We run distribution warehouses where people lift cartons from floor pallets all shift, and back strain is our main cause of lost days.
We want a passive (unpowered) back-support exoskeleton, worn over work clothes, which we will own, issue and repair ourselves.

1. Supply 800 a year.
2. Give 18 N m of help at each hip at its peak, in the working stoop. In a full crouch (120° or more beyond standing) it must push with no more than 7 N m a side.
3. For lifting, help starts within 25° of bending beyond standing. For jobs with much walking, the first 30° stay free. For stairs and sitting there is no help at all. The wearer changes between these with one finger, at under 15 N.
4. Allow 135° between trunk and thighs beyond standing, for lifts from the floor.
5. Press on the front of the trunk with no more than 120 N in all, and on each leg with no more than 90 N.
6. Fit people with 490 to 590 mm from hip joint to shoulder, chests of 900 to 1,200 mm and hips up to 400 mm wide. Torso length adjusts without tools, in steps of 20 mm or less.
7. Weigh no more than 4 kg, and stand out no more than 75 mm from each hip, for narrow aisles.
8. An 8 mm probe must not get more than 1 mm into the hip's moving works.
9. Colleagues grab people by their straps: each shoulder, under-arm and back strap, with its anchorages, holds 400 N.
10. Work through 1,000 lifts a shift, 240 shifts a year, at 5 to 35 °C, in dust and sweat.
11. Use the 25 and 38 mm webbing and buckles that we stock.
12. Our workshop must be able to change whatever stores the energy, and padding and straps, with hand tools.
13. The wearer gets out alone, from the front.

The maker should be a general engineering firm with machining, sheet metal, welding, printing and sewing in house, and outside suppliers for castings, forgings, mouldings, extrusions, heat treatment, finishing and catalogue parts.

The designer's answer:

**Where the help pushes on the body**

Both hips together must give 36 N m. An elastic band down the back, some 100 mm behind the hip joints, would need 36 / 0.1 = 360 N, all of it pulling on the shoulders and pressing on the spine. Pads with long levers do it more gently. A chest frame 351 to 431 mm above the hip axis carries 108 N at the shortest setting. A thigh pad 249 mm from the axis carries 19.0 / 0.249 = 76 N.

So a two-part vest stands on a stiff stay at each side, and each stay ends in a hip unit with a thigh pad. The body's reaction to both pads, up to about 140 N a side, goes through a belt round the back, which also keeps the pivots on the hip joints.

**Help that peaks in the stoop and then fades**

A torsion spring at the hip is simplest, but its torque keeps growing and is highest in the crouch, where only 7 N m is allowed. A cam can shape the torque freely if the force behind it is nearly constant. A coil spring as flat as this would be squeezed about 56 mm before it starts. A 10/22 gas spring gives 1,200 N extended and 1,550 N at full flexion, in a 67 mm body.

The cam's lever arm rises to 14.5 mm after 26° of its turn: 1,310 N × 14.5 mm = 19.0 N m. With 13.5 mm it would be 17.7 N m, and about 5% less at 5 °C, as gas pressure follows temperature. The arm then falls to 2.2 mm, so the crouch gets 1,550 × 2.2 = 3.4 N m. The whole lift is 14.1 mm, and with 2 mm of preload that uses 16.1 of the spring's 20 mm. A tail of 3.2 mm would lift 15.1 mm, and the cam would strike the guard and the raised pawl.

The roller sits 3 mm ahead of the hip axis. That keeps the pressure angle to 28°; on the axis it would be 34°. Acetal shoes take the side load. A brass ball end on each stud keeps bending out of the gas spring.

**Three settings from one sliding pawl**

Early help and a free stride contradict each other, so the wearer chooses. Chest and thighs take up 13 to 21° in standing. A pawl in the hip lever meets one cam shoulder at 35° of flexion or another at 55°, or passes over both. Beyond standing, that is 14 to 22°, 34 to 42°, or no help. Each setting is one 4 mm step, held by a ball plunger that needs 7 to 11 N at the knob.

At the peak the shoulder presses on the pawl with about 19.0 / 0.0165 = 1,150 N. Even at a friction of 0.1 it takes 115 N to slide it, so a fingertip can't drop the load. The cam is case-hardened and turns on a needle cage, so the hip swings freely while the cam rests.

**A hip that folds to 150°**

The stay stands 19 mm behind the hip axis, so that the hip unit folds up in front of it. A 7075 lever forks round the cam, with cheeks of 2.8 mm. Every lift bends them, so their roots are R2.4. I estimate 225 to 246 MPa there, still to be tested.

The 10 mm shaft runs in two sealed 6900 bearings. The spring loads each with about 1,550 / 2 = 775 N, and the thigh pad, 71 mm inboard, adds up to 76 N × (71 + 10.7) / 21.4 = 290 N. The static rating is 1.9 kN. The inner one locates the shaft and the outer one floats. Pins with polyurethane buffers end the range.

A milled guard fills the head's slot except for three slits of 3.6 mm, for the cheeks and the pawl. An 8 mm ball sinks 0.4 mm into such a slit.

**Length, width and the thigh**

A flat 10 x 18 mm rod slides in a 6061 sleeve and can't turn in it, as a round rod would. A snap button sets six positions 16 mm apart. It takes only the pull along the stay, and the sleeve's walls take the bending.

At the sleeve's foot a hinge swings 15° each way. The belt pads stand about 281 mm apart as drawn. Letting out the chest strap adds 120 mm and the two hinges 2 × 126 × sin 15° = 65 mm, so the hip pads could reach 466 mm. The rear strap lets out 150 mm, so hips of 281 + 150 = 431 mm fit.

The thigh rod is 7 mm 42CrMo4. Its pad stands 66 mm inboard and twists it with 76 N × 66 mm = 5.0 N m. Held by a pin alone, the rod would carry that torque through its own cross hole, so a ground 6.84 mm seat pressed into a 6.80 mm socket carries it, and the pin only retains.

**Straps that never pull on foam**

Shoulder and under-arm straps loop round 4 mm aluminium bars screwed into the chest frames through slots in the pads. At the back, two 1.9 mm junction plates gather the straps. Their bars are 10 mm wide; 400 N from 38 mm webbing over a 41 mm slot gives about 70 MPa of plain bending. With the slot ends I estimate 150 MPa against a yield of 193. The webbing is 25 mm for the harness and 38 mm for spine and belt.

**Processes for 800 sets a year**

The chest frames are curved, ribbed and full of bosses, so they are moulded in PA6-GF30, with draft and 3 mm walls. Thigh shells and hip covers are moulded too. The hip housings need bearing seats and close pockets, so they are milled from 6061 in halves, with corner radii that a cutter can leave. The recess and grooves on the housing's front carry no load.

Strap bars and junctions are laser-cut 5052; belt brackets are laser-cut S500MC steel, bent and zinc-plated. Strap bars, junctions and, before they are bent, belt brackets are tumbled, so that their edges can't fray webbing. Hip and thigh pads are die-cut foam formed warm; the chest pads, with wells and bosses, are pressed in a mould. Bearings, rollers, gas springs, buckles and slides are bought. There are no cables or hoses.

**Assembly and repair**

The hip unit is stacked on its open inner half with the gas spring slack. Only when the housing is shut does the threaded spring seat go up from below, set the preload and get locked. To change a gas spring, the workshop takes off the belt (four screws) and the cover (four), unlocks and backs off the seat and opens the housing (four).

**Check against the brief**

None of the changes still called for below is in the model yet; each of them holds up its release.

- Peak help: missed in the cold. Before friction it is 19.0 N m a side, and 1,310 N × 14.5 mm × 0.95 = 18.0 N m at 5 °C. In that cold nothing is left for the slider's friction: at 0.1 on the shoes and 28°, a rising wearer gets 18.0 / 1.053 = 17.1 N m. The slider must run on rollers instead of shoes, and the cam's arm be worked out anew with the gas spring's tolerance; then it is to be measured while the wearer rises.
- Crouch: met, 3.4 N m, or about 4.5 with the late start.
- Start and free stride: met, 22° at the latest and 34° at the least.
- Switch force: met by calculation, 11 N.
- Floor lift: 150° less what standing takes up leaves 129 to 137°. Missed by up to 6° on deep-bodied wearers. The hip must fold to 135 + 21 = 156°; what that costs the lever's cheeks has to be worked out.
- Pad forces: not shown yet. They are 108 N and 76 N, and at 35 °C 114 N and 80 N. While the wearer bends down, the same friction makes that about 120 N and 85 N, which leaves nothing at the trunk and 5 N at the leg for the gas spring's tolerance. The rollers must lower both, to be measured in that movement.
- Fit: hips met, 431 mm; steps met, 16 mm. Side straps let out 225 mm each for the chest range, to be tried on people. Shoulder height is missed at the low end: at their lowest, the frame's top is 522 mm and the pad's 528 mm above the hip, up to 38 mm too high for the shortest torso. That needs a smaller frame.
- Mass: estimated at 3.3 to 3.7 kg, before the bellows. At worst that leaves 0.3 kg, so it is to be weighed with the bellows on.
- Standing out from the hip: met, 66 mm from pad face to hub cap, and 74 mm to the hip unit's foot, which hangs 3° outward. The chest strap lets out 120 mm, so the side hinges stay straight on hips up to 281 + 120 = 401 mm. With 100 mm they would tip that foot out by about 14 mm more on the widest hips. To be tried on slim chests.
- Probe: met at the guard, 0.4 mm. Missed outside it, where lever and housing close to an open V of 30°. A stiff bellows from lever to housing must close it and the slits; how it folds into the 24° that are left at 156° has to be worked out.
- Straps at 400 N: met by calculation at strap bars and belt. With their ends taken as free, bars of 3.04 mm would reach 191 MPa, only 1% under yield; at 4 mm it is 191 × (3.04 / 4)² = 110 MPa. They are to be tested, with their inserts in the frame. At the belt, such a pull on the spine strap puts 250 N in each hip strap, and a bracket of 5052 would yield near 200 N unless the wearer's hip backed it. Steel with 500 MPa yield also holds a 400 N grab at the hip strap itself: 200 × 500 / 193 = 518 N, for some 110 g more a side. Slides and screw rivets to be tested.
- Life of 240,000 lifts a year: to be tested, above all the lever's cheeks, which reach 246 × 114 / 108 = 260 MPa at 35 °C. As that comes and goes with each lift, 7075 gives them no endless life: 130 / 159 + 130 / 572 = 1.04, over 1 even before anodising. They must get thicker, or the lever a fixed interval for its change. Sweat rusts the blackened screws at pads and straps, which must become stainless. The guard doesn't keep dust out of the greased cam; the bellows must.
- Webbing and buckles: met.
- Repair: springs and pads met. Screw rivets hold the hip pads and the shoulder, spine, hip and left chest straps, where plain rivets would need drilling. The thigh pads and the small pads on rod sockets and bracket arms pull off hook tape, where glue would tear them. The side straps are sewn round their strap bars, which unscrew and slip out: the loop is some 40 mm round inside, the bar's eye 2 × (11 + 4) = 30 mm. Missed for the other sewn straps: right chest, waist and rear. Screw rivets must replace their seams too; where the heads find room has to be worked out.
- Getting out: two front buckles, and nothing tied round the thighs. To be tried on people.

One more trade-off: at the longest setting only 25 mm of rod stays in the sleeve, so its 0.4 mm of play is felt most there.

design.py (build123d, millimetres) builds the pieces and their assembly, and ends with product, the parts list, where each made piece names the folder of its shop programs. Its other words: bodies: what moves as one, the first standing still; joins: how the copies of a body hold; joints: a tree, each at 0 in the pose drawn; stops: copies that meet at the end of a range; followers: pushed along until they touch; springs: their two ends; order: each copy with the way it comes from, and how far; show: about six seconds of the product at work; stands: false if it is held, hung or bolted down; mounted: what a wall, door or bench holds; slings: cloth or cord fast to two bodies; yearly: how many are made in a year; spec: the ratings, loads, sizes and flows of such a product. Part 1 of 3:

FILE: design.py
"""Passive back-support exoskeleton: a two-part vest, two side stays, two cam-and-gas-spring hip units, thigh pads, belt and harness.

Left is the wearer's left (+x). The wearer faces -y. Copy 1 of a pair is the left one, copy 2 the right one.
"""

import math
from collections import namedtuple
from functools import cache

from build123d import *


# ---- Skeleton
HIP_Z = 297  # the hip axis, above the floor
HIP_X = 181  # mid-plane of a hip unit
SPLAY = 3  # the hip units hang outward
CRANK_IN, CRANK_UP = 35, 126  # hip axis to side hinge
STAY_BACK = 19  # the stays stand behind the hip axis, so that the hip units fold up in front of them
LEAN = 5.5  # the side stays lean outward
CHEST_RISE = 415  # hip axis to chest buckle
EXTENSION, FLEXION = 15, 150  # hip range: a lift from the floor takes 120 to 135 beyond standing
SIDE_SWING = 15
PAD_SWING = 20
LENGTH_STEP, LENGTH_HOLES, LENGTH_SET = 16, 6, 1  # hip to chest is 351 to 431, and is set one step short of the longest
LEAD_IN = 0.5  # the chamfer on bores, seats and the ends that enter them

# ---- Chest frame and pad: both lie on one sphere; outlines are (x, z, corner radius) from the chest buckle
CHEST_R, CHEST_BACK = 330, 234
FRAME_DEPTH, FRAME_WALL, FRAME_EDGE, FRAME_DRAFT = 14, 3, 6, 1
FRAME_FROM, FRAME_TO = 45, -100  # the outlines are drawn at y = FRAME_FROM
FRAME_OUTLINE = [(5, -39, 28), (68, -78, 300), (141, -107, 30), (173, -113, 9), (178, -66, 20), (167, -40, 60), (164, 25, 400), (171, 126, 70),
                 (200, 163, 8), (168, 172, 60), (132, 168, 24), (54, 57, 80), (5, 32, 26)]
FRAME_WINDOW = [(36, -29, 7), (82, -50, 300), (137, -65, 7), (134, 35, 300), (150, 117, 5), (127, 124, 7), (66, 32, 60), (36, 17, 7)]
FRAME_RIBS = [(58, -55, 68), (100, -73, 70), (151, -42, 0), (151, 45, -5), (156, 90, -10), (108, 112, -35), (82, 72, -35)]  # x, z, angle
RIB, RIB_LENGTH = 1.8, 44
TIP_X, TIP_NOTCH = (7, 35), 3  # the inner tip's bar, and the notch behind it for the chest strap
SOCKET_WIDTH, SOCKET_LENGTH, SOCKET_WALL = 27, 44, 2.4
SOCKET_ROOT = FRAME_WALL / 2  # the radius at the foot of the socket's walls and bosses
SOCKET_PLAY = 0.2  # of the rod's notch, before the rod is painted
SOCKET_SCREWS = (11, 33)  # from the socket's mouth
BOSS_D, INSERT_D, INSERT_L, SHORT_INSERT_L = 9, 5, 8, 6  # M4 heat-set inserts
STRAP_BARS = [(150, 143, -44), (150, -5, 90)]  # x, z, angle: the shoulder and side straps loop round bars that are screwed into the frame
STRAP_BAR_W, STRAP_BAR_T, STRAP_BAR_EYE, STRAP_BAR_PITCH, STRAP_BAR_SUNK = 8, 4, 11, 36, 5
PAD_SCREWS, PAD_SCREW_SUNK = [(25, -35), (126, -83), (175, 155)], 3  # their heads lie 8 or more under the pad's face
CHEST_PAD_T, CHEST_PAD_EDGE, CHEST_PAD_WEB = 12, 5, 3
PAD_BUSH_D, PAD_BUSH_FLANGE, PAD_BOSS_D = 6, 10, 15  # the pad screws clamp through flanged bushes
SOCKET_PAD_T, SOCKET_PAD_W, SOCKET_PAD_PROUD = 8, 34, 6  # keeps the ribs off the socket and its screws
TAPE_T, SOCKET_TAPE = 1, (0, -3, 28, 24, 2)  # hook tape grips the cloth of the small pads and thigh pads, and counts in their thickness
CHEST_PAD_OUTLINE = [(1, -68, 30), (45, -93, 150), (138, -129, 10), (141, -62, 8), (168, -60, 10), (174, 20, 400), (180, 130, 60), (214, 178, 9),
                     (150, 176, 60), (108, 160, 20), (84, 104, 100), (52, 56, 80), (1, 26, 24)]

# ---- Side rod, sleeve and side hinge
ROD_T, ROD_W, ROD_R, ROD_SHOWS = 10, 18, 2, 68
SLEEVE_T, SLEEVE_WALL, SLEEVE_R, SLEEVE_L, SLEEVE_PLAY = 15, 4, 2, 115, 0.4
CLEVIS_DEPTH, CLEVIS_R = 8.5, 1.6  # the side walls end this far above the hinge pin
ROD_CLEAR = 10  # hinge pin to the rod's end at the shortest setting
STOP_SCREW_AT = 6  # below the sleeve's mouth
GROOVE_W, GROOVE_DEPTH = 3.6, 2.5
BUTTON_AT, BUTTON_BORE, BUTTON_DEPTH = 7, 7.1, 16  # the snap button's bore, above the rod's foot
BUTTON_D, BUTTON_DOME, BUTTON_BODY, BUTTON_STEM, BUTTON_STROKE = 6, 2, 5, 4, 4.4
LOCK_HOLE, FINGER_ROOM, FINGER_DEPTH = 6.1, 7, 2.2  # the button stands proud of a flat on the sleeve; pressed level with it, its cone takes it in
HINGE_D, HINGE_BUSH_D, HINGE_BUSH_L, HINGE_FLANGE = 6, 8, 8, 1
HINGE_HEAD_D, HINGE_HEAD_T, CLIP_D, CLIP_T = 8, 1.2, 4, 0.7

# ---- Cranked link and hip lever
CRANK_W, CRANK_T, EYE_W, EYE_R, EYE_CLEAR, KNEE_Z = 26, 12, 16, 7, 10, 92
LEVER_T, LEVER_W, LEVER_R, LEVER_SHOULDER = 14, 22, 10, 76
LEVER_LEAN, LEVER_THROAT = 25, 55  # its flanks leave the hub at these angles
LEVER_NOTCH, LEVER_KNEE, LEVER_BLEND = 1, 42, 7  # the front flank passes the slider's nose when the assistance is off
TONGUE_T, TONGUE_L, TONGUE_SCREWS, TONGUE_PLAY = 6, 14, 6, 0.1
FORK_W, FORK_FLOOR = 8.4, 29.4  # at full flexion its floor lies along the housing's front, so only the thin cheeks ever enter the head
FORK_ROOT = 2.4  # every lift bends the cheeks, so their roots are round; the floor lies deep enough for these to pass the guard's edges

# ---- Assist switch: knob down starts the assistance early, one step up starts it late and leaves the stride free, two steps up is off
START_EARLY, START_LATE = 35, 55  # degrees of flexion; a wearer's chest and thighs take up 13 to 21 of them in standing
PAWL_D, PAWL_Y, PAWL_TIP, PAWL_L, PAWL_STEP, PAWL_BORE_END = 8, 14, 14.7, 50, 4, 74
NOSE_T, NOSE_FACE, NOSE_L, NOSE_ROOT = 3.2, 3.5, 25, 0.76  # the pawl's flat nose drives with its front and bears in the bore with its round back
KNOB_Z, KNOB_D, KNOB_T, KNOB_NECK = 51, 10, 5, 5
DETENT_Z, DETENT_D, DETENT_L, DETENT_BALL, DETENT_STROKE = 61, 5, 12, 3, 0.9  # 7 to 11 N on the knob moves it a step
DIMPLE_D = 3.8  # one for each setting, rim to rim
Coil = namedtuple("Coil", "wire outer coils free")
BUTTON_SPRING = Coil(0.5, 6, 6, 17)  # 3.2 to 5.6 N

# ---- Cam, follower and gas spring; pawl, cam, needles, roller, shoes and ball ends are greased
CAM_T, CAM_R, CAM_BORE, CAM_GAP, NOTCH_W = 8, 24.6, 16, 0.4, 3.4  # the pawl passes CAM_GAP above each land
CAM_FOOT, CAM_PEAK, CAM_FADED = -6, 26, 88  # degrees that the cam has turned from its rest
CAM_ARM, CAM_TAIL = 14.5, 2.2  # the lever arm at CAM_PEAK, and from CAM_FADED on
CAM_BUSH_D, CAM_BUSH_L, CAGE_T = 12, 15.4, 7.8  # the inner race of a K 12 x 16 x 8 needle cage
FOLLOWER_Y, ROLLER_Z = -3, -18  # set forward of the hip axis, the roller meets the cam at 28 degrees at most
ROLLER_D, ROLLER_T, ROLLER_PIN = 16, 7.8, 7
SLIDER_W, SLIDER_L, SLIDER_NOSE, SLIDER_FORK = 18, 48, 6, 9  # wider than the roller, which so stays off the shoes
SHOE_W, SHOE_H, SHOE_R, SHOE_TOP, SHOE_L, SHOE_PLAY = 24, 10, 2.1, -26, 52, 0.15
SPRING_D, SPRING_L, SPRING_ROD, SPRING_STROKE, SPRING_PRELOAD = 22, 67, 10, 20, 2
SPRING_NEWTONS = 1200  # extended, and 1550 at full flexion: 19.0 N m a side at the cam's peak, and 1.5 on the resting cam
SPRING_STUD, SPRING_STUD_L, STUD_THREAD_L, STUD_DRILL = 8, 9, 11, 6.8  # M8 at both ends of a 10/22 gas spring
BALL_END_D, BALL_END_AT, BALL_SOCKET, BALL_SUNK, SOCKET_ANGLE = 11, 11, 11.3, 3, 118  # each ball end rocks in the cone of a drill's point
SEAT_THREAD, SEAT_PITCH, SEAT_L, SEAT_CONE, SEAT_KEY = 14, 1.5, 14, 9, 5

# ---- Hip shaft, on 6900 bearings
SHAFT_D, BEARING_D, BEARING_T, BEARING_LIP = 10, 22, 6, 19
BEARING_FLOAT = 0.3  # the inner half's bearing locates the shaft; the outer half's slides in its seat, this far from the lip
SPACER_T, SHAFT_THREAD, SHAFT_END = 2, 8, 23.4
COLLAR_D, COLLAR_PLAY = 13.5, 0.5  # the belt hangs loosely on the collar, which bears on the bearing's inner ring only
STUD_D, STUD_T, STUD_KEY = 18, 4, 5

# ---- Hip housing; outlines are (y, z, corner radius) from the hip axis
HOUSING_HALF, HEAD_R, HOUSING_L, FOOT_FRONT = 15, 27, 200, 33
HEAD_ROOM, SPRING_ROOM, MILL_R = 7.5, 13.5, 3.5  # pocket depths and corner radius
HOUSING_OUTLINE = [(HEAD_R, HEAD_R, HEAD_R), (-HEAD_R, HEAD_R, HEAD_R), (-HEAD_R, -106, 12), (-FOOT_FRONT, -118, 12), (-FOOT_FRONT, -HOUSING_L, 5), (HEAD_R, -HOUSING_L, 5)]
SHOE_FRONT, SHOE_REAR = FOLLOWER_Y - SHOE_W / 2, FOLLOWER_Y + SHOE_W / 2
HEAD_POCKET = [(40, 40, 0), (-40, 40, 0), (-40, -36, 0), (SHOE_FRONT, -36, 2), (SHOE_FRONT, -92, 0), (SHOE_REAR, -92, 0), (SHOE_REAR, SHOE_TOP, 2), (16.5, -21, 5), (16.5, -8, 0.5), (40, -8, 0)]
SPRING_POCKET = [(-18, -136, 4), (-18, -166, 4), (24.5, -166, 5), (24.5, -53, 5), (12, -53, 5), (12, -81, 3)]
SPRING_POCKET_FRONT = {-1: [(-24.5, -81, 5), (-24.5, -112, 8), (-30.5, -124, 5), (-30.5, -136, 4)], 1: [(-22, -81, 5), (-22, -130, 4)]}  # inner and outer half
WEIGHT_POCKET = [(24.5, -23.5, MILL_R), (17.5, -23.5, MILL_R), (12, -29, MILL_R), (12, -40, MILL_R), (24.5, -40, MILL_R)]
FRONT_RECESS, FRONT_RECESS_Y = (6, -111, 9, 46, 3.5), -24  # in the outer half's front: middle, width, length, corner radius; and its floor
GRIP_X, GRIP_W, GRIP_L, GRIP_GROOVES = -7, 3.4, 11, [(-27.5, -110), (-30.5, -116), (-31.5, -122)]  # the ribbed patch beside it: each groove's floor and height
WEIGHT_RECESS, WEIGHT_RECESS_DEPTH = (FOLLOWER_Y, -48, 22, 60, 5), 3  # under the hip cover: middle, width, length, corner radius
HOUSING_SCREWS = [(-21, -56), (19, -46), (-25.5, -157), (19, -190)]
COVER_SCREWS = [(21.5, -15), (-20, -67), (-25, -144), (18, -174)]  # the first passes through the finger guard's rear tang
STOP_PIN, STOP_PIN_L, STOP_PIN_DEPTH, STOP_PIN_PRESS = 4, 26, 13.5, 0.02
BUFFER_D, BUFFER_L, STOP_REACH = 8, 14, (13, 36.5)  # the buffers meet the lever this far along its flanks; both lie within the finger guard
BLOCK_HALF, BLOCK_Y, BLOCK_Z, BLOCK_PLAY = 11, (-28, 8), (-196, -168), 0.05
SEAT_LOCK_Z, SEAT_LOCK_L = -182, 4  # an M4 set screw locks the spring seat
GUARD_T, GUARD_W, GUARD_SLIT = 2, 7.8, 3.6  # the finger guard fills the head's slot but for three slits of 3.6
GUARD_SLIT_LEAN, GUARD_SLIT_BELOW = 38, 5.3  # the floor of the pawl's slit, from the hip axis
GUARD_TANGS, TANG_W, TANG_PLAY = [(21.5, -21), (-21.5, -49)], 7, 0.05  # their ends, rear and front; they lie in slots of both halves
GUARD_HEELS, GUARD_ROOM, GUARD_R = (-3.5, -31), 0.3, 1.7  # where it leaves the rear and front faces; its room beside shoes and buffer; its least hollow
EDGE_BREAK = 0.5
BEARING_PRESS, PRESS = 0.02, 0.03  # bores for bearings (N7) and for the roller's pin are this much under size

# ---- Hip cover
COVER_H, COVER_WALL, COVER_TAPER, COVER_EDGE, COVER_INSET = 8, 2.4, 12, 3, 0.5
CAP_D, CAP_FLANGE, CAP_H, CAP_BORE, CAP_ROOF = 30, 33, 10.5, 26, 1.6
RUB_PLATE = [(20, -42, 2), (-20, -120, 12), (2, -193, 4), (20, -193, 3)]
RUB_T, RUB_SINK = 1.21, 0.6
GATE_Z = -46  # the gate is on the rear rim's hidden face
GATE_RELIEF, GATE_RELIEF_DEPTH = (HEAD_R + 3, GATE_Z, 12, 11, 5), 0.8  # in the outer housing, for the gate's stub: middle, width, length, corner radius

# ---- Thigh rod and pad
THIGH_ROD_D, THIGH_BEND_R = 7, 12
THIGH_ROD_SOCKET, THIGH_ROD_PRESS, THIGH_ROD_RUN_OUT = 6.8, 0.04, 2  # its top is ground (h6) and pressed into the end block (H7); the fit carries the pad's torque
THIGH_ROD_X, THIGH_ROD_Y, THIGH_KNEE_Z = -5, -21, -217
PAD_X, PAD_Y, PAD_Z = -71, -66, -240  # the pad's pivot, from the hip axis
CROSS_PIN, ROD_PIN_AT = 3, 12  # slotted spring pins, 3.3 to 3.5 across when free, drawn as fitted
SHELL_WALL, SHELL_FLAT, SHELL_R, SHELL_WRAP = 3, 14, 52, 45
SHELL_OUTLINE = [(-66, -37, 6), (66, -37, 6), (54, 28, 54), (-54, 28, 54)]
SHELL_EYE_D, SHELL_BORE, SHELL_SLOT_X, SHELL_SLOT = 13, 7.2, 42, (4, 27)
THIGH_PAD_T = 6
THIGH_PAD_OUTLINE = [(-76, -40, 7), (76, -40, 7), (62, 31, 59), (-62, 31, 59)]
THIGH_TAPE_OUTLINE = [(-66, -33, 4), (66, -33, 4), (52, 22, 46), (-52, 22, 46)]

# ---- Belt; flats are (backward, upward, corner radius) from the hip axis
MOUNT_GAP, MOUNT_T, MOUNT_LIP = 0.2, 11.8, 7
MOUNT_OUTLINE = [(15, 22, 6), (-15, 22, 6), (-15, -34, 6), (15, -34, 6)]
MOUNT_SCREWS = [(-8, 15), (8, 15), (-8, -20), (8, -20)]
INSERT_HEAD_D, INSERT_HEAD_T, MOUNT_BUSH_D = 8, 1, 7  # each mount screw clamps metal only: a flanged bush, the bracket and a headed insert
BRACKET_T, BRACKET_R = 1.9, 2.5
BRACKET_TAB = (-56, 20, 217, 56, 64)  # the waist strap's tab: middle of its root, heading, width, length
TAB_TURN, ARM_ROOT, ARM_LEAN, ARM_EYE, ARM_EYE_D = 31, 54, 20, (37, 103), 6
ARM_TIP, ARM_RIVET = 8, (21, 35)
ARM_PAD_T, ARM_PAD_OUTLINE = 6, [(16, -36, 4), (14, 12, 5), (3.2, 12, 2), (3.2, -6, 3)]  # half of it, from the arm's eye; the strap link lies in its slit
ARM_TAPE = (0, -20, 14, 24, 2)  # from the arm's eye
HIP_PLATE_T, HIP_PAD_T = 1.5, 10
HIP_PLATE_OUTLINE = [(32, 46, 40), (-30, 48, 40), (-112, 50, 18), (-112, 0, 14), (-66, -28, 60), (-12, -64, 8), (18, -52, 16), (64, 8, 50), (178, 22, 14), (178, 66, 30), (152, 112, 18)]
PLATE_RIVETS = [(8, -43), (160, 30)]
HIP_PAD_OUTLINE = [(44, 53, 25), (-30, 54, 40), (-126, 60, 22), (-126, -6, 18), (-70, -36, 60), (-12, -72, 8), (70, -50, 100), (174, -40, 26), (178, 64, 40), (148, 121, 26), (89, 110, 40)]
FRONT_ROLL, FRONT_R, FRONT_HEADING, FRONT_CURL = -27, 42, 209, 55  # where the pad's front flap starts to curl, on its outer face, and how far it is formed
REAR_ROLL, REAR_R = 27, 66

# ---- Harness
WEBBING, BELT_WEBBING, WEBBING_T = 25, 38, 1
SLOT_W, BAR_W, BAR_T = 4, 5, 2
JUNCTION_T, JUNCTION_BAR, JUNCTION_EDGE, JUNCTION_R = 1.9, 10, 4.5, 2.5  # sheet, the bar and the sides round each slot, and the corners; each bar bears 400 N
LOWER_JUNCTION_Z, UPPER_JUNCTION_Z = 240, 510  # above the hip axis
SPINE_ARM, HIP_ARM = (0, 45, 90), (44, -27, -53)  # an arm's end (x, z) and its heading
LOWER_WAIST, LOWER_CROTCH = (24, 19), (0, -13)  # the hollows between the lower junction's arms
NECK_ARM, SHOULDER_ARM, SIDE_ARM = (0, -50, -90), (39, 32, 40), (40, -12, -38)
SLOT_SPARE = 3  # a junction's slots have round ends, and are so much longer than their webbing is wide
RIVET_D, RIVET_AT, CHEST_RIVET_AT, RIVET_EDGE = 4, 21, 6, 6.5
LINK_WIRE, LINK_L, LINK_NUT = 3, 20, (5.5, 9)
PAD_RIVET_GRIP, PAD_RIVET_HEAD = 10, 11  # screw rivets, which squeeze the foam
REAR_SEAM_AT = (160, 89, -36)  # on the left hip plate's flat: x, y, heading
REAR_SLIDE_AT, SLIDE_BAR = 60, 4.5
REAR_HANG = 100  # the rear strap's hemmed end hangs behind the left pad: it lets out 150, for hips up to 450 wide
SIDE_SLIDE_AT, SIDE_TAIL = 36, 290  # from the junction: each side strap lets out 225, for chests of 850 to 1250
SHOULDER_SLIDE_AT = 42  # from the strap bar: each shoulder strap lets out 120
HIP_SLIDE_AT, HIP_KEEPER_AT, HIP_FOLD, KEEPER_W = 47, 75, 34, 8  # from the link, which passes beside the slide as the stay is shortened: each hip strap lets out 100, which lies folded under a keeper
HEM = 12

# ---- Worked out
SLEEVE_W = ROD_W + SLEEVE_PLAY + 2 * SLEEVE_WALL
PAWL_STROKE = 2 * PAWL_STEP
CAM_TURN = FLEXION - START_EARLY
CAM_END = CAM_TURN + 2
SPRING_TIP_Z = ROLLER_Z - SLIDER_L + BALL_SUNK - BALL_END_AT
SPRING_FOOT_Z = SPRING_TIP_Z - (SPRING_L + SPRING_STROKE - SPRING_PRELOAD)
LENGTH_TRAVEL = LENGTH_STEP * (LENGTH_HOLES - 1)
LENGTH_SPARE = LENGTH_STEP * LENGTH_SET
ROD_FOOT = ROD_CLEAR + LENGTH_TRAVEL - LENGTH_SPARE  # above the hinge pin
SOCKET_MOUTH = SLEEVE_L + ROD_SHOWS
ROD_L = SOCKET_MOUTH + SOCKET_LENGTH - SOCKET_WALL - 2 - ROD_FOOT
HARNESS_Y = ARM_EYE[0] - STAY_BACK  # the back harness hangs in the plane of the belt's eyes, just behind the stays
MOUNT_X = -(HOUSING_HALF + MOUNT_GAP)
BRACKET_X = MOUNT_X - MOUNT_T - BRACKET_T

HIP = Pos(HIP_X, -STAY_BACK, HIP_Z) * Rot(0, -SPLAY, 0)
STAY = Pos((HIP * Pos(-CRANK_IN, STAY_BACK, CRANK_UP)).position) * Rot(0, LEAN, 0)
CHEST = Pos(0, 0, HIP_Z + CHEST_RISE)
THIGH_PAD = HIP * Pos(PAD_X, PAD_Y, PAD_Z) * Rot(-PAD_SWING, 0, 0)
OUTWARD, INWARD = Rot(0, 90, 0), Rot(0, -90, 0)  # turn a piece's z that way
FORWARD, BACKWARD, DOWNWARD = Rot(90, 0, 0), Rot(-90, 0, 0), Rot(180, 0, 0)
SIDEWAYS = Plane.YZ.location  # a flat piece on the wearer's side
ON_Z0 = (Align.CENTER, Align.CENTER, Align.MIN)
UNDER_Z0 = (Align.CENTER, Align.CENTER, Align.MAX)


# ---- Drawing aids

def sin(angle):
    return math.sin(math.radians(angle))


def cos(angle):
    return math.cos(math.radians(angle))


def outline(corners):
    """A flat face through corners (x, y, radius), each rounded by its radius."""
    points, turns = [Vector(x, y) for x, y, _ in corners], []
    for k, (*_, radius) in enumerate(corners):
        corner = points[k]
        back, ahead = (points[k - 1] - corner).normalized(), (points[(k + 1) % len(points)] - corner).normalized()
        half = back.get_angle(ahead) / 2
        reach = radius * cos(half) / sin(half)
        turns.append((corner + back * reach, corner + (back + ahead).normalized() * (radius / sin(half) - radius), corner + ahead * reach))
    edges = []
    for (start, middle, end), following in zip(turns, turns[1:] + turns[:1]):
        if (end - start).length > 1e-6:
            edges.append(Edge.make_three_point_arc(start, middle, end))
        if (following[0] - end).length > 1e-6:
            edges.append(Edge.make_line(end, following[0]))
    face = Face(Wire(edges))
    return face if face.normal_at().Z > 0 else -face


def rounded_box(x, y, width, height, radius):
    """The corners of a rectangle about (x, y)."""
    return [(x + i * width / 2, y + j * height / 2, radius) for i, j in ((1, 1), (-1, 1), (-1, -1), (1, -1))]


def mouths(part, d, axis):
    """The outermost two edges of a through hole of that diameter."""
    rims = part.edges().filter_by(GeomType.CIRCLE).filter_by(lambda edge: abs(2 * edge.radius - d) < 1e-4).group_by(axis)
    return rims[0] + rims[-1]


def flare(corners, place):
    """The lead-in of a pocket whose mouth lies on that place's z = 0."""
    with BuildPart() as cutter:
        with BuildSketch(Plane(place).offset(-LEAD_IN)):
            add(outline(corners))
        extrude(amount=LEAD_IN, taper=-45)
    return cutter.part


def symmetric(corners):
    """Half an outline and its mirror image."""
    return corners + [(-x, y, radius) for x, y, radius in corners[::-1]]


def turned(profile):
    """A solid of revolution about z, through points (diameter, z)."""
    with BuildPart() as part:
        with BuildSketch(Plane.XZ):
            add(outline([(d / 2, z, 0) for d, z in profile]))
        revolve(axis=Axis.Z)
    return part.part


def mirrored(piece):
    """The other hand of a piece."""
    with BuildPart() as part:
        add(piece)
        mirror(about=Plane.YZ, mode=Mode.REPLACE)
    return part.part


def other(place):
    """The same place on the wearer's right, for a piece that is symmetric or mirrored about its own YZ plane."""
    plane = Plane(place)
    o, x, z = plane.origin, plane.x_dir, plane.z_dir
    return Plane((-o.X, o.Y, o.Z), x_dir=(x.X, -x.Y, -x.Z), z_dir=(-z.X, z.Y, z.Z)).location


def both(piece, *places):
    """Copies of a piece at these places on the left, then on the right."""
    return [place * piece for place in [*places, *map(other, places)]]


# A bend in a flat: the middle of its allowance, the way across it toward the part that moves, and + to fold up
Bend = namedtuple("Bend", "x y heading angle radius k", defaults=[0.5])


def allowance(bend, thickness):
    return math.radians(abs(bend.angle)) * (bend.radius + bend.k * thickness)


def swing(bend, thickness, share=1):
    """Where the flat goes at that share of the way through a bend."""
    line, width = Pos(bend.x, bend.y) * Rot(0, 0, bend.heading), allowance(bend, thickness)
    axis = thickness + bend.radius if bend.angle > 0 else -bend.radius
    return line * Pos(-width / 2, 0, axis) * Rot(0, -share * bend.angle, 0) * Pos(width / 2 - share * width, 0, -axis) * line.inverse()


def after(bends, thickness):
    """Where the flat lies beyond a run of bends."""
    place = Location()
    for bend in bends:
        place *= swing(bend, thickness)
    return place


def folded(flat, thickness, *runs, apart=2):
    """Sheet, foam or webbing: a flat on z = 0, bent along runs of bends that each lead away from the origin; a bend's sections lie so far apart."""
    def line(bend, share):
        return Pos(bend.x, bend.y) * Rot(0, 0, bend.heading) * Pos((share - 0.5) * allowance(bend, thickness), 0)

    def cut(face, bend, share):
        beyond, before = face.split(Plane(line(bend, share) * SIDEWAYS), Keep.BOTH)
        return before, beyond

    def across(zone, bend, share):
        ruler = line(bend, share)
        chord = zone.intersect(ruler * Edge.make_line((0, -500), (0, 500)))
        hits = [Plane(ruler).to_local_coords(Vector(vertex)).Y for edge in chord for vertex in edge.vertices()]
        corners = [(0, min(hits), 0), (0, max(hits), 0), (0, max(hits), thickness), (0, min(hits), thickness)]
        return swing(bend, thickness, share) * ruler * Wire.make_polygon(corners)

    solids, base = [], flat
    for run in filter(None, runs):
        place, rest = Location(), base
        for k, bend in enumerate(run):
            panel, rest = cut(rest, bend, 0)
            zone, rest = cut(rest, bend, 1)
            if k:
                solids.append(place * Solid.extrude(panel, (0, 0, thickness)))
            else:
                base = panel
            steps = max(6, round(abs(bend.angle) / 15), round(allowance(bend, thickness) / apart))
            solids.append(place * Solid.make_loft([across(zone, bend, n / steps) for n in range(steps + 1)]))
            place *= swing(bend, thickness)
        solids.append(place * Solid.extrude(rest, (0, 0, thickness)))
    with BuildPart() as part:
        add(Solid.extrude(base, (0, 0, thickness)).fuse(*solids, glue=True, tol=1e-4))
    return part.part


# ---- Vest

def chest_ball(radius):
    return Solid.make_sphere(radius).moved(Pos(0, CHEST_BACK, 0))


def chest_y(x, z, radius):
    """Where the vest's sphere of that radius lies in front of (x, z)."""
    return CHEST_BACK - math.sqrt(radius ** 2 - x ** 2 - z ** 2)


def on_ball(part, radius):
    """The edges of a part that lie on the vest's sphere."""
    return [edge for edge in part.edges() if all(abs((edge @ t - Vector(0, CHEST_BACK, 0)).length - radius) < 0.01 for t in (0, 0.3, 0.6, 1))]


def post(x, z, y, d, length):
    """A round boss that ends at y and widens forward by its draft."""
    return Solid.make_cone(d / 2, d / 2 + length * sin(0.6), length, Plane((x, y, z), z_dir=(0, -1, 0)))


RIM_R = CHEST_R - FRAME_DEPTH
SOCKET = CHEST.inverse() * STAY * Pos(0, 0, SOCKET_MOUTH)
PAD_BOSSES = [(x, chest_y(x, z, RIM_R) - PAD_SCREW_SUNK, z) for x, z in PAD_SCREWS]
BAR_SEATS = [Pos(x, chest_y(x, z, RIM_R) - STRAP_BAR_SUNK, z) * BACKWARD * Rot(0, 0, -angle) for x, z, angle in STRAP_BARS]
BAR_EYES = [(-STRAP_BAR_PITCH / 2, 0), (STRAP_BAR_PITCH / 2, 0)]
BAR_BOSSES = [tuple((seat * Pos(eye)).position) for seat in BAR_SEATS for eye in BAR_EYES]
ROD_BOSSES = [tuple((SOCKET * Pos(0, -ROD_W / 2, at)).position) for at in SOCKET_SCREWS]


@cache
def frame_body(inset=0):
    """The chest frame's outer form, solid to the rear; with an inset, the room inside it."""
    with BuildPart() as body:
        for corners, way, mode in ((FRAME_OUTLINE, 1, Mode.ADD), (FRAME_WINDOW, -1, Mode.SUBTRACT)):
            with BuildSketch(Plane.XZ.offset(-FRAME_FROM)):
                add(outline(corners))
                if inset:
                    offset(amount=-way * inset)
            extrude(amount=FRAME_FROM - FRAME_TO, taper=way * FRAME_DRAFT, mode=mode)
        add(chest_ball(CHEST_R - inset), mode=Mode.INTERSECT)
        fillet(on_ball(body, CHEST_R - inset), FRAME_EDGE - inset)
    return body.part


def rod_socket():
    """A box that is open to the rear, blended into the frame's front wall; the rod lies on two bosses, in a notch through its floor and its upper rib."""
    depth, foot = 75, CHEST_R - FRAME_WALL + 0.03  # its foot lies just within that wall
    back = Plane(SOCKET * Pos(0, ROD_W / 2, SOCKET_LENGTH / 2) * FORWARD)
    with BuildPart() as socket:
        with BuildSketch(back):
            RectangleRounded(SOCKET_WIDTH + 14, SOCKET_LENGTH + 14, 14)
        extrude(amount=depth + 1)
        add(chest_ball(foot), mode=Mode.SUBTRACT)
        with BuildPart():
            with BuildSketch(back):
                RectangleRounded(SOCKET_WIDTH, SOCKET_LENGTH, 7)
            extrude(amount=depth, taper=-0.6)
            with BuildPart(mode=Mode.SUBTRACT) as room:
                with BuildSketch(back):
                    Rectangle(SOCKET_WIDTH - 2 * SOCKET_WALL, SOCKET_LENGTH - 2 * SOCKET_WALL)
                extrude(amount=depth)
                draft(room.faces().filter_by(Axis.Y, reverse=True), back, 0.6)
                fillet(room.edges().sort_by(SortBy.LENGTH)[-4:], 7 - SOCKET_WALL)
            for at, thick, sunk in zip(SOCKET_SCREWS, (RIB, SOCKET_WALL), (ROD_W + 1, 0)):  # a rib ties each boss to both side walls; the upper one also flanks the rod
                with BuildSketch(back.offset(sunk)):
                    with Locations((0, at - SOCKET_LENGTH / 2)):
                        Rectangle(SOCKET_WIDTH - SOCKET_WALL, thick)
                extrude(amount=depth - sunk, taper=-0.6)
            # the notch's narrow flanks have no draft: they grip the rod against twisting
            with BuildSketch(Plane(SOCKET).offset(-SOCKET_WALL)):
                with Locations((0, ROD_W / 2 - SOCKET_PLAY)):
                    RectangleRounded(ROD_T + SOCKET_PLAY, 2 * ROD_W, ROD_R)
            extrude(amount=SOCKET_LENGTH - SOCKET_WALL, mode=Mode.SUBTRACT)
        for x, y, z in ROD_BOSSES:
            add(post(x, z, y, BOSS_D, depth - ROD_W))
        fillet(on_ball(socket, foot), SOCKET_ROOT)
    return socket.part


@cache
def frame_backing():
    """Ribs, bosses and the rod's socket, as they stand on the back of the chest frame."""
    with BuildPart() as backing:
        for x, z, angle in FRAME_RIBS:
            with BuildSketch(Plane.XZ.offset(-chest_y(x, z, RIM_R) - 20)):
                with Locations((x, z)):
                    Rectangle(RIB_LENGTH, RIB - 0.5, rotation=angle)
            extrude(amount=60, taper=-0.6)
        add(chest_ball(RIM_R + 2), mode=Mode.SUBTRACT)
        for x, y, z in PAD_BOSSES + BAR_BOSSES:
            add(post(x, z, y, BOSS_D, 35))
        add(rod_socket())
        # what lies in front of the rim ends inside the frame's wall
        add(frame_body(FRAME_WALL / 2).fuse(chest_ball(RIM_R + 0.5)), mode=Mode.INTERSECT)
    return backing.part


def frame_holes():
    """Insert holes, cored on down to the front wall, and the notch for the chest strap."""
    holes = []
    for bosses, length in ((PAD_BOSSES + BAR_BOSSES, SHORT_INSERT_L), (ROD_BOSSES, INSERT_L)):
        for x, y, z in bosses:
            depth = max(length + 0.7, y - chest_y(x, z, CHEST_R - FRAME_WALL - 2))
            holes.append(Pos(x, y, z) * FORWARD * turned([(0, -1), (INSERT_D, -1), (INSERT_D, length + 0.5), (INSERT_D - 0.2 - 2 * depth * sin(0.6), depth), (0, depth)]))
    with BuildPart() as notch:
        with BuildSketch(Plane.XZ.offset(TIP_NOTCH - chest_y(0, 0, RIM_R))):
            with Locations((sum(TIP_X) / 2, 0)):
                Rectangle(50, WEBBING + 2)
        extrude(amount=-10, taper=-3)
    return [*holes, notch.part]


@cache
def make_left_chest_frame():
    with BuildPart() as part:
        add(frame_body())
        add(frame_body(FRAME_WALL), mode=Mode.SUBTRACT)
        add(chest_ball(RIM_R), mode=Mode.SUBTRACT)
        add(frame_backing())
        add(frame_holes(), mode=Mode.SUBTRACT)
    return part.part


def make_right_chest_frame():
    return mirrored(make_left_chest_frame())


@cache
def chest_pad_body():
    """The chest pad's outer form, solid to the rear."""
    with BuildPart() as body:
        with BuildSketch(Plane.XZ.offset(FRAME_TO)):
            add(outline(CHEST_PAD_OUTLINE))
        extrude(amount=-2 * FRAME_TO, taper=0.6)
        add(chest_ball(RIM_R), mode=Mode.INTERSECT)
        fillet(on_ball(body, RIM_R), CHEST_PAD_EDGE)
    return body.part


def bush_seats():
    """The holes and wells of the pad screws' bushes."""
    well = PAD_BUSH_FLANGE + 0.6
    return [Pos(boss) * BACKWARD * turned([(0, 0), (PAD_BUSH_D + 0.2, 0), (PAD_BUSH_D + 0.2, CHEST_PAD_WEB), (well, CHEST_PAD_WEB), (well + 1, 35), (0, 35)]) for boss in PAD_BOSSES]


@cache
def chest_pad_front():
    """The pad's body with what its front carries: a boss and a seat at each screw, and a slot over each strap bar."""
    with BuildPart() as front:
        add(chest_pad_body())
        with Locations(*[Pos(boss) * BACKWARD for boss in PAD_BOSSES]):
            Cone(PAD_BOSS_D / 2, PAD_BOSS_D / 2 + 0.2, 15, align=ON_Z0)
            Cone(BOSS_D / 2 + 0.7, BOSS_D / 2 + 0.5, 15, align=UNDER_Z0, mode=Mode.SUBTRACT)
        for seat in BAR_SEATS:
            with BuildSketch(Plane(seat).offset(-5)):
                SlotOverall(STRAP_BAR_PITCH + STRAP_BAR_EYE + 2.5, STRAP_BAR_EYE + 2.5)
            extrude(amount=45, taper=0.6, mode=Mode.SUBTRACT)
    return front.part


@cache
def make_left_chest_pad():
    """Foam, pressed together with its facing cloth; no strap pulls on it."""
    with BuildPart() as part:
        add(chest_pad_front())
        add(chest_ball(RIM_R - CHEST_PAD_T), mode=Mode.SUBTRACT)
        add(bush_seats(), mode=Mode.SUBTRACT)
    return part.part


def make_right_chest_pad():
    return mirrored(make_left_chest_pad())


def strap_bar_flat():
    with BuildSketch() as flat:
        Rectangle(STRAP_BAR_PITCH, STRAP_BAR_W)
        with Locations(*BAR_EYES):
            Circle(STRAP_BAR_EYE / 2)
        fillet(flat.vertices().filter_by_position(Axis.X, -STRAP_BAR_PITCH / 2, STRAP_BAR_PITCH / 2), 2)
        with Locations(*BAR_EYES):
            Circle(4.5 / 2, mode=Mode.SUBTRACT)
    return flat.sketch.face()


def make_strap_bar():
    """It bears 400 N."""
    with BuildPart() as part:
        extrude(strap_bar_flat(), amount=STRAP_BAR_T, dir=(0, 0, 1))
    return part.part


def socket_pad_flat():
    return outline(rounded_box(0, 0, SOCKET_LENGTH - 2, SOCKET_PAD_W, 6))


def make_socket_pad():
    with BuildPart() as part:
        extrude(socket_pad_flat(), amount=SOCKET_PAD_T - TAPE_T)
    return part.part


def make_socket_tape():
    with BuildPart() as part:
        extrude(outline(rounded_box(*SOCKET_TAPE)), amount=TAPE_T)
    return part.part


# ---- Side stay

LOCK_HOLES = [ROD_CLEAR + BUTTON_AT + LENGTH_STEP * k for k in range(LENGTH_HOLES)]  # above the hinge pin
GROOVE_Z = SLEEVE_L - STOP_SCREW_AT - ROD_CLEAR - LENGTH_TRAVEL / 2
ROD_SCREWS = [SOCKET_MOUTH + at - ROD_FOOT for at in SOCKET_SCREWS]


def rod_groove():
    """The stop screw's groove."""
    return Pos(0, GROOVE_Z) * SlotOverall(LENGTH_TRAVEL + 3.2, GROOVE_W, rotation=90, mode=Mode.PRIVATE).face()


def make_side_rod():
    with BuildPart() as part:
        with BuildSketch():
            RectangleRounded(ROD_T, ROD_W, ROD_R)
        extrude(amount=ROD_L)
        chamfer(part.edges().group_by(Axis.Z)[0], LEAD_IN)
        with BuildSketch(Plane.XZ.offset(ROD_W / 2)):
            add(rod_groove())
        extrude(amount=-GROOVE_DEPTH, mode=Mode.SUBTRACT)
        with Locations(Pos(0, ROD_W / 2, BUTTON_AT) * BACKWARD):
            CounterSinkHole(BUTTON_BORE / 2, BUTTON_BORE / 2 + LEAD_IN, BUTTON_DEPTH, counter_sink_angle=90)
        with Locations(*[Pos(0, ROD_W / 2, z) * BACKWARD for z in ROD_SCREWS]):
            Hole(4.5 / 2)
    return part.part


SLEEVE_SECTION, SLEEVE_BORE = rounded_box(0, 0, SLEEVE_T, SLEEVE_W, SLEEVE_R), rounded_box(0, 0, ROD_T + SLEEVE_PLAY, ROD_W + SLEEVE_PLAY, 1)
CLEVIS = rounded_box(0, CLEVIS_DEPTH - 12, ROD_W + SLEEVE_PLAY, 24, CLEVIS_R)
FINGER_FLAT = rounded_box(0, LOCK_HOLES[0] + LENGTH_TRAVEL / 2, SLEEVE_T + 12, LENGTH_TRAVEL + 2 * FINGER_ROOM, 5)


def make_sleeve():
    with BuildPart() as part:
        with BuildSketch(Plane.XY.offset(-SLEEVE_T / 2)):
            add(outline(SLEEVE_SECTION))
            add(outline(SLEEVE_BORE), mode=Mode.SUBTRACT)
        extrude(amount=SLEEVE_L + SLEEVE_T / 2)
        # the front and rear walls run on as the side hinge's clevis
        with BuildSketch(Plane.YZ):
            add(outline(CLEVIS))
        extrude(amount=SLEEVE_T, both=True, mode=Mode.SUBTRACT)
        with BuildSketch(Plane.XZ):
            Rectangle(2 * SLEEVE_T, SLEEVE_T, align=(Align.CENTER, Align.MAX))
            Circle(SLEEVE_T / 2, mode=Mode.SUBTRACT)
            Circle(HINGE_D / 2)
        extrude(amount=SLEEVE_W, both=True, mode=Mode.SUBTRACT)
        with Locations(Pos(0, -SLEEVE_W / 2, SLEEVE_L - STOP_SCREW_AT) * FORWARD):
            Hole(3 / 2, 6)
        chamfer(mouths(part, HINGE_D, Axis.Y), LEAD_IN)
        add(flare(SLEEVE_BORE, Pos(0, 0, SLEEVE_L)), mode=Mode.SUBTRACT)
        with BuildSketch(Plane.XZ.offset(-SLEEVE_W / 2)):  # the length is set on the rear wall
            add(outline(FINGER_FLAT))
        extrude(amount=FINGER_DEPTH, mode=Mode.SUBTRACT)
        with Locations(*[Pos(0, SLEEVE_W / 2 - FINGER_DEPTH, z) * BACKWARD for z in LOCK_HOLES]):
            CounterSinkHole(LOCK_HOLE / 2, LOCK_HOLE / 2 + LEAD_IN, SLEEVE_WALL, counter_sink_angle=90)
    return part.part


BUTTON_SIZE, BUTTON_FLOOR = BUTTON_BORE - 0.2, BUTTON_DEPTH + SLEEVE_PLAY / 2
BUTTON_END = BUTTON_STROKE - BUTTON_FLOOR
BUTTON_PROFILE = [(BUTTON_STEM - 1, BUTTON_END), (BUTTON_STEM, BUTTON_END + 0.5), (BUTTON_STEM, -BUTTON_BODY), (BUTTON_SIZE - 0.6, -BUTTON_BODY), (BUTTON_SIZE, 0.3 - BUTTON_BODY), (BUTTON_SIZE, 0),
                  (BUTTON_D, 0), (BUTTON_D, SLEEVE_WALL - BUTTON_DOME), (BUTTON_D - 2 * BUTTON_DOME, SLEEVE_WALL)]


def make_length_button():
    """It snaps into a hole of the sleeve and takes only the pull along the stay; the sleeve's walls take the bending."""
    return turned([(0, BUTTON_END), *BUTTON_PROFILE, (0, SLEEVE_WALL)])


def coil(spring, fitted):
    """A coil spring at its fitted length."""
    return make_ring(spring.outer - 2 * spring.wire, spring.outer, fitted)


BUTTON_SPRING_L = BUTTON_FLOOR - BUTTON_BODY


def make_button_spring():
    return coil(BUTTON_SPRING, BUTTON_SPRING_L)


HINGE_PIN_D = HINGE_D - 0.04
HINGE_PIN_PROFILE = [(HINGE_HEAD_D - 0.8, -HINGE_HEAD_T), (HINGE_HEAD_D, 0.4 - HINGE_HEAD_T), (HINGE_HEAD_D, 0), (HINGE_PIN_D, 0), (HINGE_PIN_D, SLEEVE_W + 0.1),
                     (CLIP_D, SLEEVE_W + 0.1), (CLIP_D, SLEEVE_W + 0.2 + CLIP_T), (HINGE_PIN_D, SLEEVE_W + 0.2 + CLIP_T), (HINGE_PIN_D, SLEEVE_W + 2), (HINGE_PIN_D - 1, SLEEVE_W + 2.5)]


def make_hinge_pin():
    return turned([(0, -HINGE_HEAD_T), *HINGE_PIN_PROFILE, (0, SLEEVE_W + 2.5)])


CRANK = HIP * Pos(0, STAY_BACK, 0) * Rot(0, 0, -90)  # the link is drawn with its y outward, so that both sides share it
TONGUE_Z, TONGUE_SLOT = LEVER_SHOULDER + TONGUE_L / 2, TONGUE_L + 0.2
TONGUE_MOUTH = rounded_box(0, 0, CRANK_W + 8, TONGUE_T + TONGUE_PLAY, 2.5)
CRANK_SLOPE = math.degrees(math.atan2(CRANK_UP - 3 - KNEE_Z, CRANK_IN))


def crank_outline():
    """The cranked link from the front. The two facets over its eye meet the sleeve's side walls at the ends of the swing."""
    def eye(across, up, tilt):
        angle = SPLAY + LEAN + tilt
        return -CRANK_IN + across * cos(angle) + up * sin(angle), CRANK_UP - across * sin(angle) + up * cos(angle)

    def flank(side, y):
        return y, KNEE_Z - y * sin(CRANK_SLOPE) / cos(CRANK_SLOPE) + side * CRANK_T / 2 / cos(CRANK_SLOPE)

    half = LEVER_T / 2 + 1
    return outline([(half, LEVER_SHOULDER, 1), (*flank(1, half), 8), (*flank(1, EYE_R + 0.5 - CRANK_IN), MILL_R), (*eye(EYE_R, CLEVIS_DEPTH, SIDE_SWING), 0.5),
                    (*eye(0, CLEVIS_DEPTH / cos(SIDE_SWING), 0), 0), (*eye(-EYE_R, CLEVIS_DEPTH, -SIDE_SWING), 0.5), (*flank(-1, -CRANK_IN - EYE_R + 1), 8),
                    (*flank(-1, -half), 5), (-half, LEVER_SHOULDER, 1)])


def eye_step():
    """Here the link is narrower, to go between the sleeve's walls."""
    return Pos(-CRANK_IN, CRANK_UP) * Rot(0, 0, -CRANK_SLOPE) * outline(rounded_box(EYE_CLEAR - 17, 0, 34, 42, 5))


def make_cranked_link():
    with BuildPart() as part:
        with BuildSketch(Plane.YZ):
            add(crank_outline())
        extrude(amount=CRANK_W / 2, both=True)
        with BuildSketch(Plane.YZ.offset(EYE_W / 2), Plane.YZ.offset(-CRANK_W / 2)):
            add(eye_step())
        extrude(amount=(CRANK_W - EYE_W) / 2, mode=Mode.SUBTRACT)
        with BuildSketch(Plane.YZ):
            with Locations((-CRANK_IN, CRANK_UP)):
                Circle(HINGE_BUSH_D / 2)
            with Locations((0, LEVER_SHOULDER)):  # the slot for the lever's tongue
                Rectangle(TONGUE_T + TONGUE_PLAY, 2 * TONGUE_SLOT)
        extrude(amount=CRANK_W, both=True, mode=Mode.SUBTRACT)
        chamfer(mouths(part, HINGE_BUSH_D, Axis.X), LEAD_IN)
        add(flare(TONGUE_MOUTH, Pos(0, 0, LEVER_SHOULDER) * DOWNWARD), mode=Mode.SUBTRACT)
        with Locations(*[Pos(x, -LEVER_T / 2 - 1, TONGUE_Z) * FORWARD for x in (-TONGUE_SCREWS, TONGUE_SCREWS)]):
            Hole(4 / 2, LEVER_T + 2)
            CounterSinkHole(4.1 / 2, 4.5, LEVER_T / 2, counter_sink_angle=90)
    return part.part


# ---- Hip joint

def hub_corner(first, second):
    """Where the hub's tangents meet whose normals point these ways; the corner has the hub's radius."""
    middle, reach = (first + second) / 2, LEVER_R / cos((second - first) / 2)
    return reach * cos(middle), reach * sin(middle), LEVER_R


LEVER_FRONT, LEVER_REAR, LEVER_TOP = STAY_BACK - LEVER_W / 2, STAY_BACK + LEVER_W / 2, LEVER_SHOULDER + TONGUE_L
NOTCH_Z = (LEVER_R + LEVER_NOTCH * cos(LEVER_THROAT)) / sin(LEVER_THROAT)
HUB_MIDDLE = 270 - (LEVER_THROAT + LEVER_LEAN) / 2
LEVER_OUTLINE = [hub_corner(180 - LEVER_THROAT, HUB_MIDDLE), hub_corner(HUB_MIDDLE, 360 - LEVER_LEAN), (LEVER_REAR, (LEVER_REAR * cos(LEVER_LEAN) - LEVER_R) / sin(LEVER_LEAN), 20),
                 (LEVER_REAR, LEVER_TOP, 2), (LEVER_FRONT, LEVER_TOP, 2), (LEVER_FRONT, LEVER_KNEE, 20), (LEVER_NOTCH, NOTCH_Z, LEVER_BLEND)]
FORK = Rot(180 - FLEXION, 0, 0) * Pos(0, FORK_FLOOR, 0)  # the middle of its floor, with y pointing into the lever
KNOB_SLOT = rounded_box(PAWL_Y, KNOB_Z + PAWL_STROKE / 2, KNOB_NECK + 0.2, KNOB_NECK + 0.2 + PAWL_STROKE, KNOB_NECK / 2 + 0.1)
LINK_SCREWS = [(STAY_BACK + way * TONGUE_SCREWS, TONGUE_Z) for way in (-1, 1)]
LEVER_BORE = CAM_BUSH_D - PRESS


def make_hip_lever():
    with BuildPart() as part:
        with BuildSketch(Plane.YZ):
            add(outline(LEVER_OUTLINE))
        extrude(amount=LEVER_T / 2, both=True)
        with Locations(*[(side * (TONGUE_T / 2 + 5), STAY_BACK, LEVER_SHOULDER) for side in (-1, 1)]):
            Box(10, 2 * LEVER_W, 2 * TONGUE_L, align=ON_Z0, mode=Mode.SUBTRACT)
        with BuildSketch(Plane.XZ.offset(-STAY_BACK)):  # the tongue's lead-in
            with Locations(*[(side * TONGUE_T / 2, LEVER_TOP) for side in (-1, 1)]):
                RegularPolygon(LEAD_IN, 4)
        extrude(amount=LEVER_W, both=True, mode=Mode.SUBTRACT)
        with BuildSketch(Plane(FORK)):  # the fork for the cam
            RectangleRounded(FORK_W, 2 * FORK_FLOOR, FORK_ROOT, align=(Align.CENTER, Align.MAX))
        extrude(amount=2 * FORK_FLOOR, both=True, mode=Mode.SUBTRACT)
        with BuildSketch(Plane.YZ):
            Circle(LEVER_BORE / 2)
            add(outline(KNOB_SLOT))
            with Locations(*LINK_SCREWS):
                Circle(4.1 / 2)
        extrude(amount=LEVER_T, both=True, mode=Mode.SUBTRACT)
        chamfer(mouths(part, LEVER_BORE, Axis.X), LEAD_IN)
        with Locations((0, PAWL_Y, PAWL_BORE_END)):  # the pawl's bore and the detent's thread
            Cylinder(PAWL_D / 2, PAWL_BORE_END - PAWL_TIP, align=UNDER_Z0, mode=Mode.SUBTRACT)
        with Locations(Pos(0, PAWL_Y, DETENT_Z) * BACKWARD):
            Cylinder(DETENT_D / 2, LEVER_W, align=ON_Z0, mode=Mode.SUBTRACT)
    return part.part


def cam_arm(turn):
    """The spring's lever arm, in mm of lift for each radian."""
    if turn <= CAM_PEAK:
        return CAM_ARM * sin(90 * (turn - CAM_FOOT) / (CAM_PEAK - CAM_FOOT)) ** 2
    return CAM_TAIL + (CAM_ARM - CAM_TAIL) * cos(90 * min(1, (turn - CAM_PEAK) / (CAM_FADED - CAM_PEAK))) ** 2

def cam_lift(turn):
    """From the cam's rest."""
    arms = [cam_arm(degree + 0.5) for degree in range(CAM_FOOT, CAM_END)]
    return math.radians(sum(arms[:turn - CAM_FOOT]) - sum(arms[:-CAM_FOOT]))


def cam_track(turn):
    """Where the roller touches the cam."""
    roller = Vector(FOLLOWER_Y, ROLLER_Z - cam_lift(turn))
    return (roller + (Vector(-cam_arm(turn), 0) - roller).normalized() * (ROLLER_D / 2)).rotate(Axis.Z, -turn)


CAM_STEPS = [(START_EARLY, PAWL_TIP), (START_LATE, PAWL_TIP + PAWL_STEP)]  # the flexion at which each shoulder is met, and the pawl's tip that meets it
DRIVE_Y = PAWL_Y - NOSE_FACE


def cam_outline():
    track = [cam_track(turn) for turn in (CAM_FOOT, *range(0, CAM_TURN, 4), CAM_END)]
    crest = track[-1].rotate(Axis.Z, -5).normalized() * CAM_R
    low, high = (math.hypot(DRIVE_Y, tip) - CAM_GAP for _, tip in CAM_STEPS)
    base, buffer = track[0].length, Vector(STOP_PINS[0])
    toward = buffer.normalized().rotate(Axis.Z, -math.degrees(math.acos((base + BUFFER_D / 2) / buffer.length)))
    horn = toward * base + toward.rotate(Axis.Z, 90) * math.sqrt(low ** 2 - base ** 2)
    notches = [Rot(0, 0, flexion) * Pos(DRIVE_Y + NOTCH_W / 2, tip - 0.2) for flexion, tip in CAM_STEPS]
    early, late = (notch.position.normalized() for notch in notches)  # the lands change within the notches
    with BuildSketch() as sketch:
        with BuildLine():
            Spline(track)
            Line(track[-1], crest)
            for a, b, radius in ((crest, late * CAM_R, CAM_R), (late * high, early * high, high), (early * low, horn, low)):
                RadiusArc(a, b, radius)
            for ray, a, b in ((late, CAM_R, high), (early, high, low)):
                Line(ray * a, ray * b)
            Line(horn, toward * base)  # this flat rests on the rear buffer
            RadiusArc(toward * base, track[0], base)
        make_face()
        with Locations(*[notch * Pos(0, 10) for notch in notches]):  # the two shoulders that the pawl drives
            SlotCenterToCenter(20, NOTCH_W, rotation=90, mode=Mode.SUBTRACT)
        fillet([v for v in sketch.vertices() if any(abs(Vector(v).length - land) < 1e-3 for land in (CAM_R, high, low))], 0.4)
    return sketch.sketch.face()


def make_cam():
    """The gas spring holds it on the rear buffer, so the pawl can be set behind either shoulder whenever the wearer stands upright."""
    # its track is finish milled before hardening, as the grinder follows no cam
    with BuildPart() as part:
        with BuildSketch(Plane.YZ):
            add(cam_outline())
            Circle(CAM_BORE / 2, mode=Mode.SUBTRACT)
        extrude(amount=CAM_T / 2, both=True)
        chamfer(mouths(part, CAM_BORE, Axis.X), LEAD_IN)
    return part.part


BUSH_LEAD_IN = 0.2


def make_cam_bush():
    """The needles' hardened inner race. It is pressed through both of the lever's cheeks, and the shaft's nut clamps it between the bearings' inner rings."""
    with BuildPart() as part:
        Cylinder(CAM_BUSH_D / 2, CAM_BUSH_L)
        Hole(SHAFT_D / 2)
        chamfer(part.edges().filter_by(GeomType.CIRCLE), BUSH_LEAD_IN)
    return part.part


BEARING_IN, BEARING_OUT = CAM_BUSH_L / 2, CAM_BUSH_L / 2 + BEARING_T
STUD_X = MOUNT_X - MOUNT_LIP - MOUNT_GAP
SHAFT_SEAT, COLLAR = SHAFT_D - 0.01, COLLAR_D - COLLAR_PLAY
SHAFT_PROFILE = [(STUD_D - 1, STUD_X - STUD_T), (STUD_D, STUD_X - STUD_T + 0.5), (STUD_D, STUD_X), (COLLAR, STUD_X), (COLLAR, -BEARING_OUT - 0.2), (COLLAR - 0.4, -BEARING_OUT),
                 (SHAFT_SEAT, -BEARING_OUT), (SHAFT_SEAT, BEARING_OUT + 0.6), (SHAFT_SEAT - 0.8, BEARING_OUT + 1), (6.4, BEARING_OUT + 1), (6.4, BEARING_OUT + 3), (SHAFT_THREAD, BEARING_OUT + 3),
                 (SHAFT_THREAD, SHAFT_END - 0.8), (SHAFT_THREAD - 1.6, SHAFT_END)]


def make_hip_shaft():
    """The belt swings on its collar, captive under its head."""
    with BuildPart() as part:
        add(turned([(0, STUD_X - STUD_T), *SHAFT_PROFILE, (0, SHAFT_END)]))
        with Locations((0, 0, STUD_X - STUD_T)):  # a key holds it while its nut is tightened
            add(key_socket(STUD_KEY), mode=Mode.SUBTRACT)
    return part.part


def cone_depth(d):
    """Of a drill's point."""
    return d / 2 * cos(SOCKET_ANGLE / 2) / sin(SOCKET_ANGLE / 2)


PAWL_SIZE = PAWL_D - 0.05
PAWL_NOSE = rounded_box(0, PAWL_D / 2, NOSE_T, 2 * NOSE_FACE + PAWL_D, 0.4)
DIMPLES = [DETENT_Z - PAWL_TIP - shift for shift in (0, PAWL_STEP, PAWL_STROKE)]  # early, late and off
DIMPLE_FLOOR = PAWL_SIZE / 2 - cone_depth(DIMPLE_D)


def make_pawl():
    """It is set while the wearer stands upright; from between two settings the detent's ball draws it down a dimple's flank into one of them."""
    with BuildPart() as part:
        with Locations((0, 0, NOSE_L)):
            Cylinder(PAWL_SIZE / 2, PAWL_L - NOSE_L, align=ON_Z0)
        chamfer(part.edges().group_by(Axis.Z)[-1], LEAD_IN)
        with BuildPart(mode=Mode.PRIVATE) as nose:
            with BuildSketch():
                add(outline(PAWL_NOSE))
            extrude(amount=NOSE_L)
            with Locations((0, 0, NOSE_L)):
                Box(3 * PAWL_D, 3 * PAWL_D, 1, align=ON_Z0)
            fillet(nose.faces().filter_by(Axis.Z).sort_by(Axis.Z)[1].inner_wires()[0].edges(), NOSE_ROOT)
            Cylinder(PAWL_SIZE / 2, PAWL_L, align=ON_Z0, mode=Mode.INTERSECT)
        add(nose.part)
        with Locations(*[Pos(0, DIMPLE_FLOOR, z) * BACKWARD for z in DIMPLES]):
            Cone(0, PAWL_D / 2, cone_depth(PAWL_D), align=ON_Z0, mode=Mode.SUBTRACT)
        with Locations(Pos(0, 0, KNOB_Z - PAWL_TIP) * OUTWARD):
            Hole(4 / 2)
    return part.part


KNOB_STEM = (LEVER_T - PAWL_SIZE) / 2 + 0.3
KNOB_PROFILE = [(3, -7), (4, -6.5), (4, -1.5), (3, -1.5), (3, 0), (KNOB_NECK, 0), (KNOB_NECK, KNOB_STEM), (KNOB_D, KNOB_STEM), (KNOB_D, KNOB_STEM + KNOB_T - 1), (KNOB_D - 2, KNOB_STEM + KNOB_T)]


def make_switch_knob():
    return turned([(0, -7), *KNOB_PROFILE, (0, KNOB_STEM + KNOB_T)])


SLIDER_OUTLINE = symmetric([(SLIDER_W / 2, -SLIDER_L, 1), (SLIDER_W / 2, -7, 10), (SLIDER_NOSE - 1.2, SLIDER_NOSE, SLIDER_NOSE)])
ROLLER_FORK = rounded_box(0, 0, FORK_W, SLIDER_W + 10, MILL_R)
BALL_APEX = BALL_END_D / 2 / sin(SOCKET_ANGLE / 2)  # from a ball end's centre to the point of its cone
SOCKET_DEPTH = BALL_SUNK + BALL_APEX - cone_depth(BALL_SOCKET)


def make_slider():
    with BuildPart() as part:
        with BuildSketch(Plane.YZ):
            add(outline(SLIDER_OUTLINE))
            Circle((ROLLER_PIN - PRESS) / 2, mode=Mode.SUBTRACT)
        extrude(amount=LEVER_T / 2, both=True)
        chamfer(part.edges().group_by(Axis.X)[0] + part.edges().group_by(Axis.X)[-1], LEAD_IN)
        with BuildSketch(Plane.XY.offset(-SLIDER_FORK)):
            add(outline(ROLLER_FORK))
        extrude(amount=SLIDER_FORK + SLIDER_NOSE + 1, mode=Mode.SUBTRACT)
        with Locations((0, 0, -SLIDER_L)):
            add(turned([(0, 0), (BALL_SOCKET + 2 * LEAD_IN, 0), (BALL_SOCKET, LEAD_IN), (BALL_SOCKET, SOCKET_DEPTH), (0, BALL_SUNK + BALL_APEX)]), mode=Mode.SUBTRACT)
    return part.part


SHOE_OUTLINE, SHOE_WAY = rounded_box(0, 0, SHOE_W - 0.05, SHOE_L - 0.1, SHOE_R), rounded_box(0, 0, SLIDER_W + SHOE_PLAY, SHOE_L + 12, 5)
SHOE_TALL, SHOE_FLOOR = SHOE_H - 0.03, SHOE_H - (LEVER_T + SHOE_PLAY) / 2


def make_slider_shoe():
    """Two of them line the slider's way."""
    with BuildPart() as part:
        with BuildSketch():
            add(outline(SHOE_OUTLINE))
        extrude(amount=SHOE_TALL)
        chamfer(part.edges().group_by(Axis.Z)[0], LEAD_IN)
        with BuildSketch(Plane.XY.offset(SHOE_FLOOR)):
            add(outline(SHOE_WAY))
        extrude(amount=SHOE_H, mode=Mode.SUBTRACT)
        add(flare(SHOE_WAY, Pos(0, 0, SHOE_TALL)), mode=Mode.SUBTRACT)
    return part.part
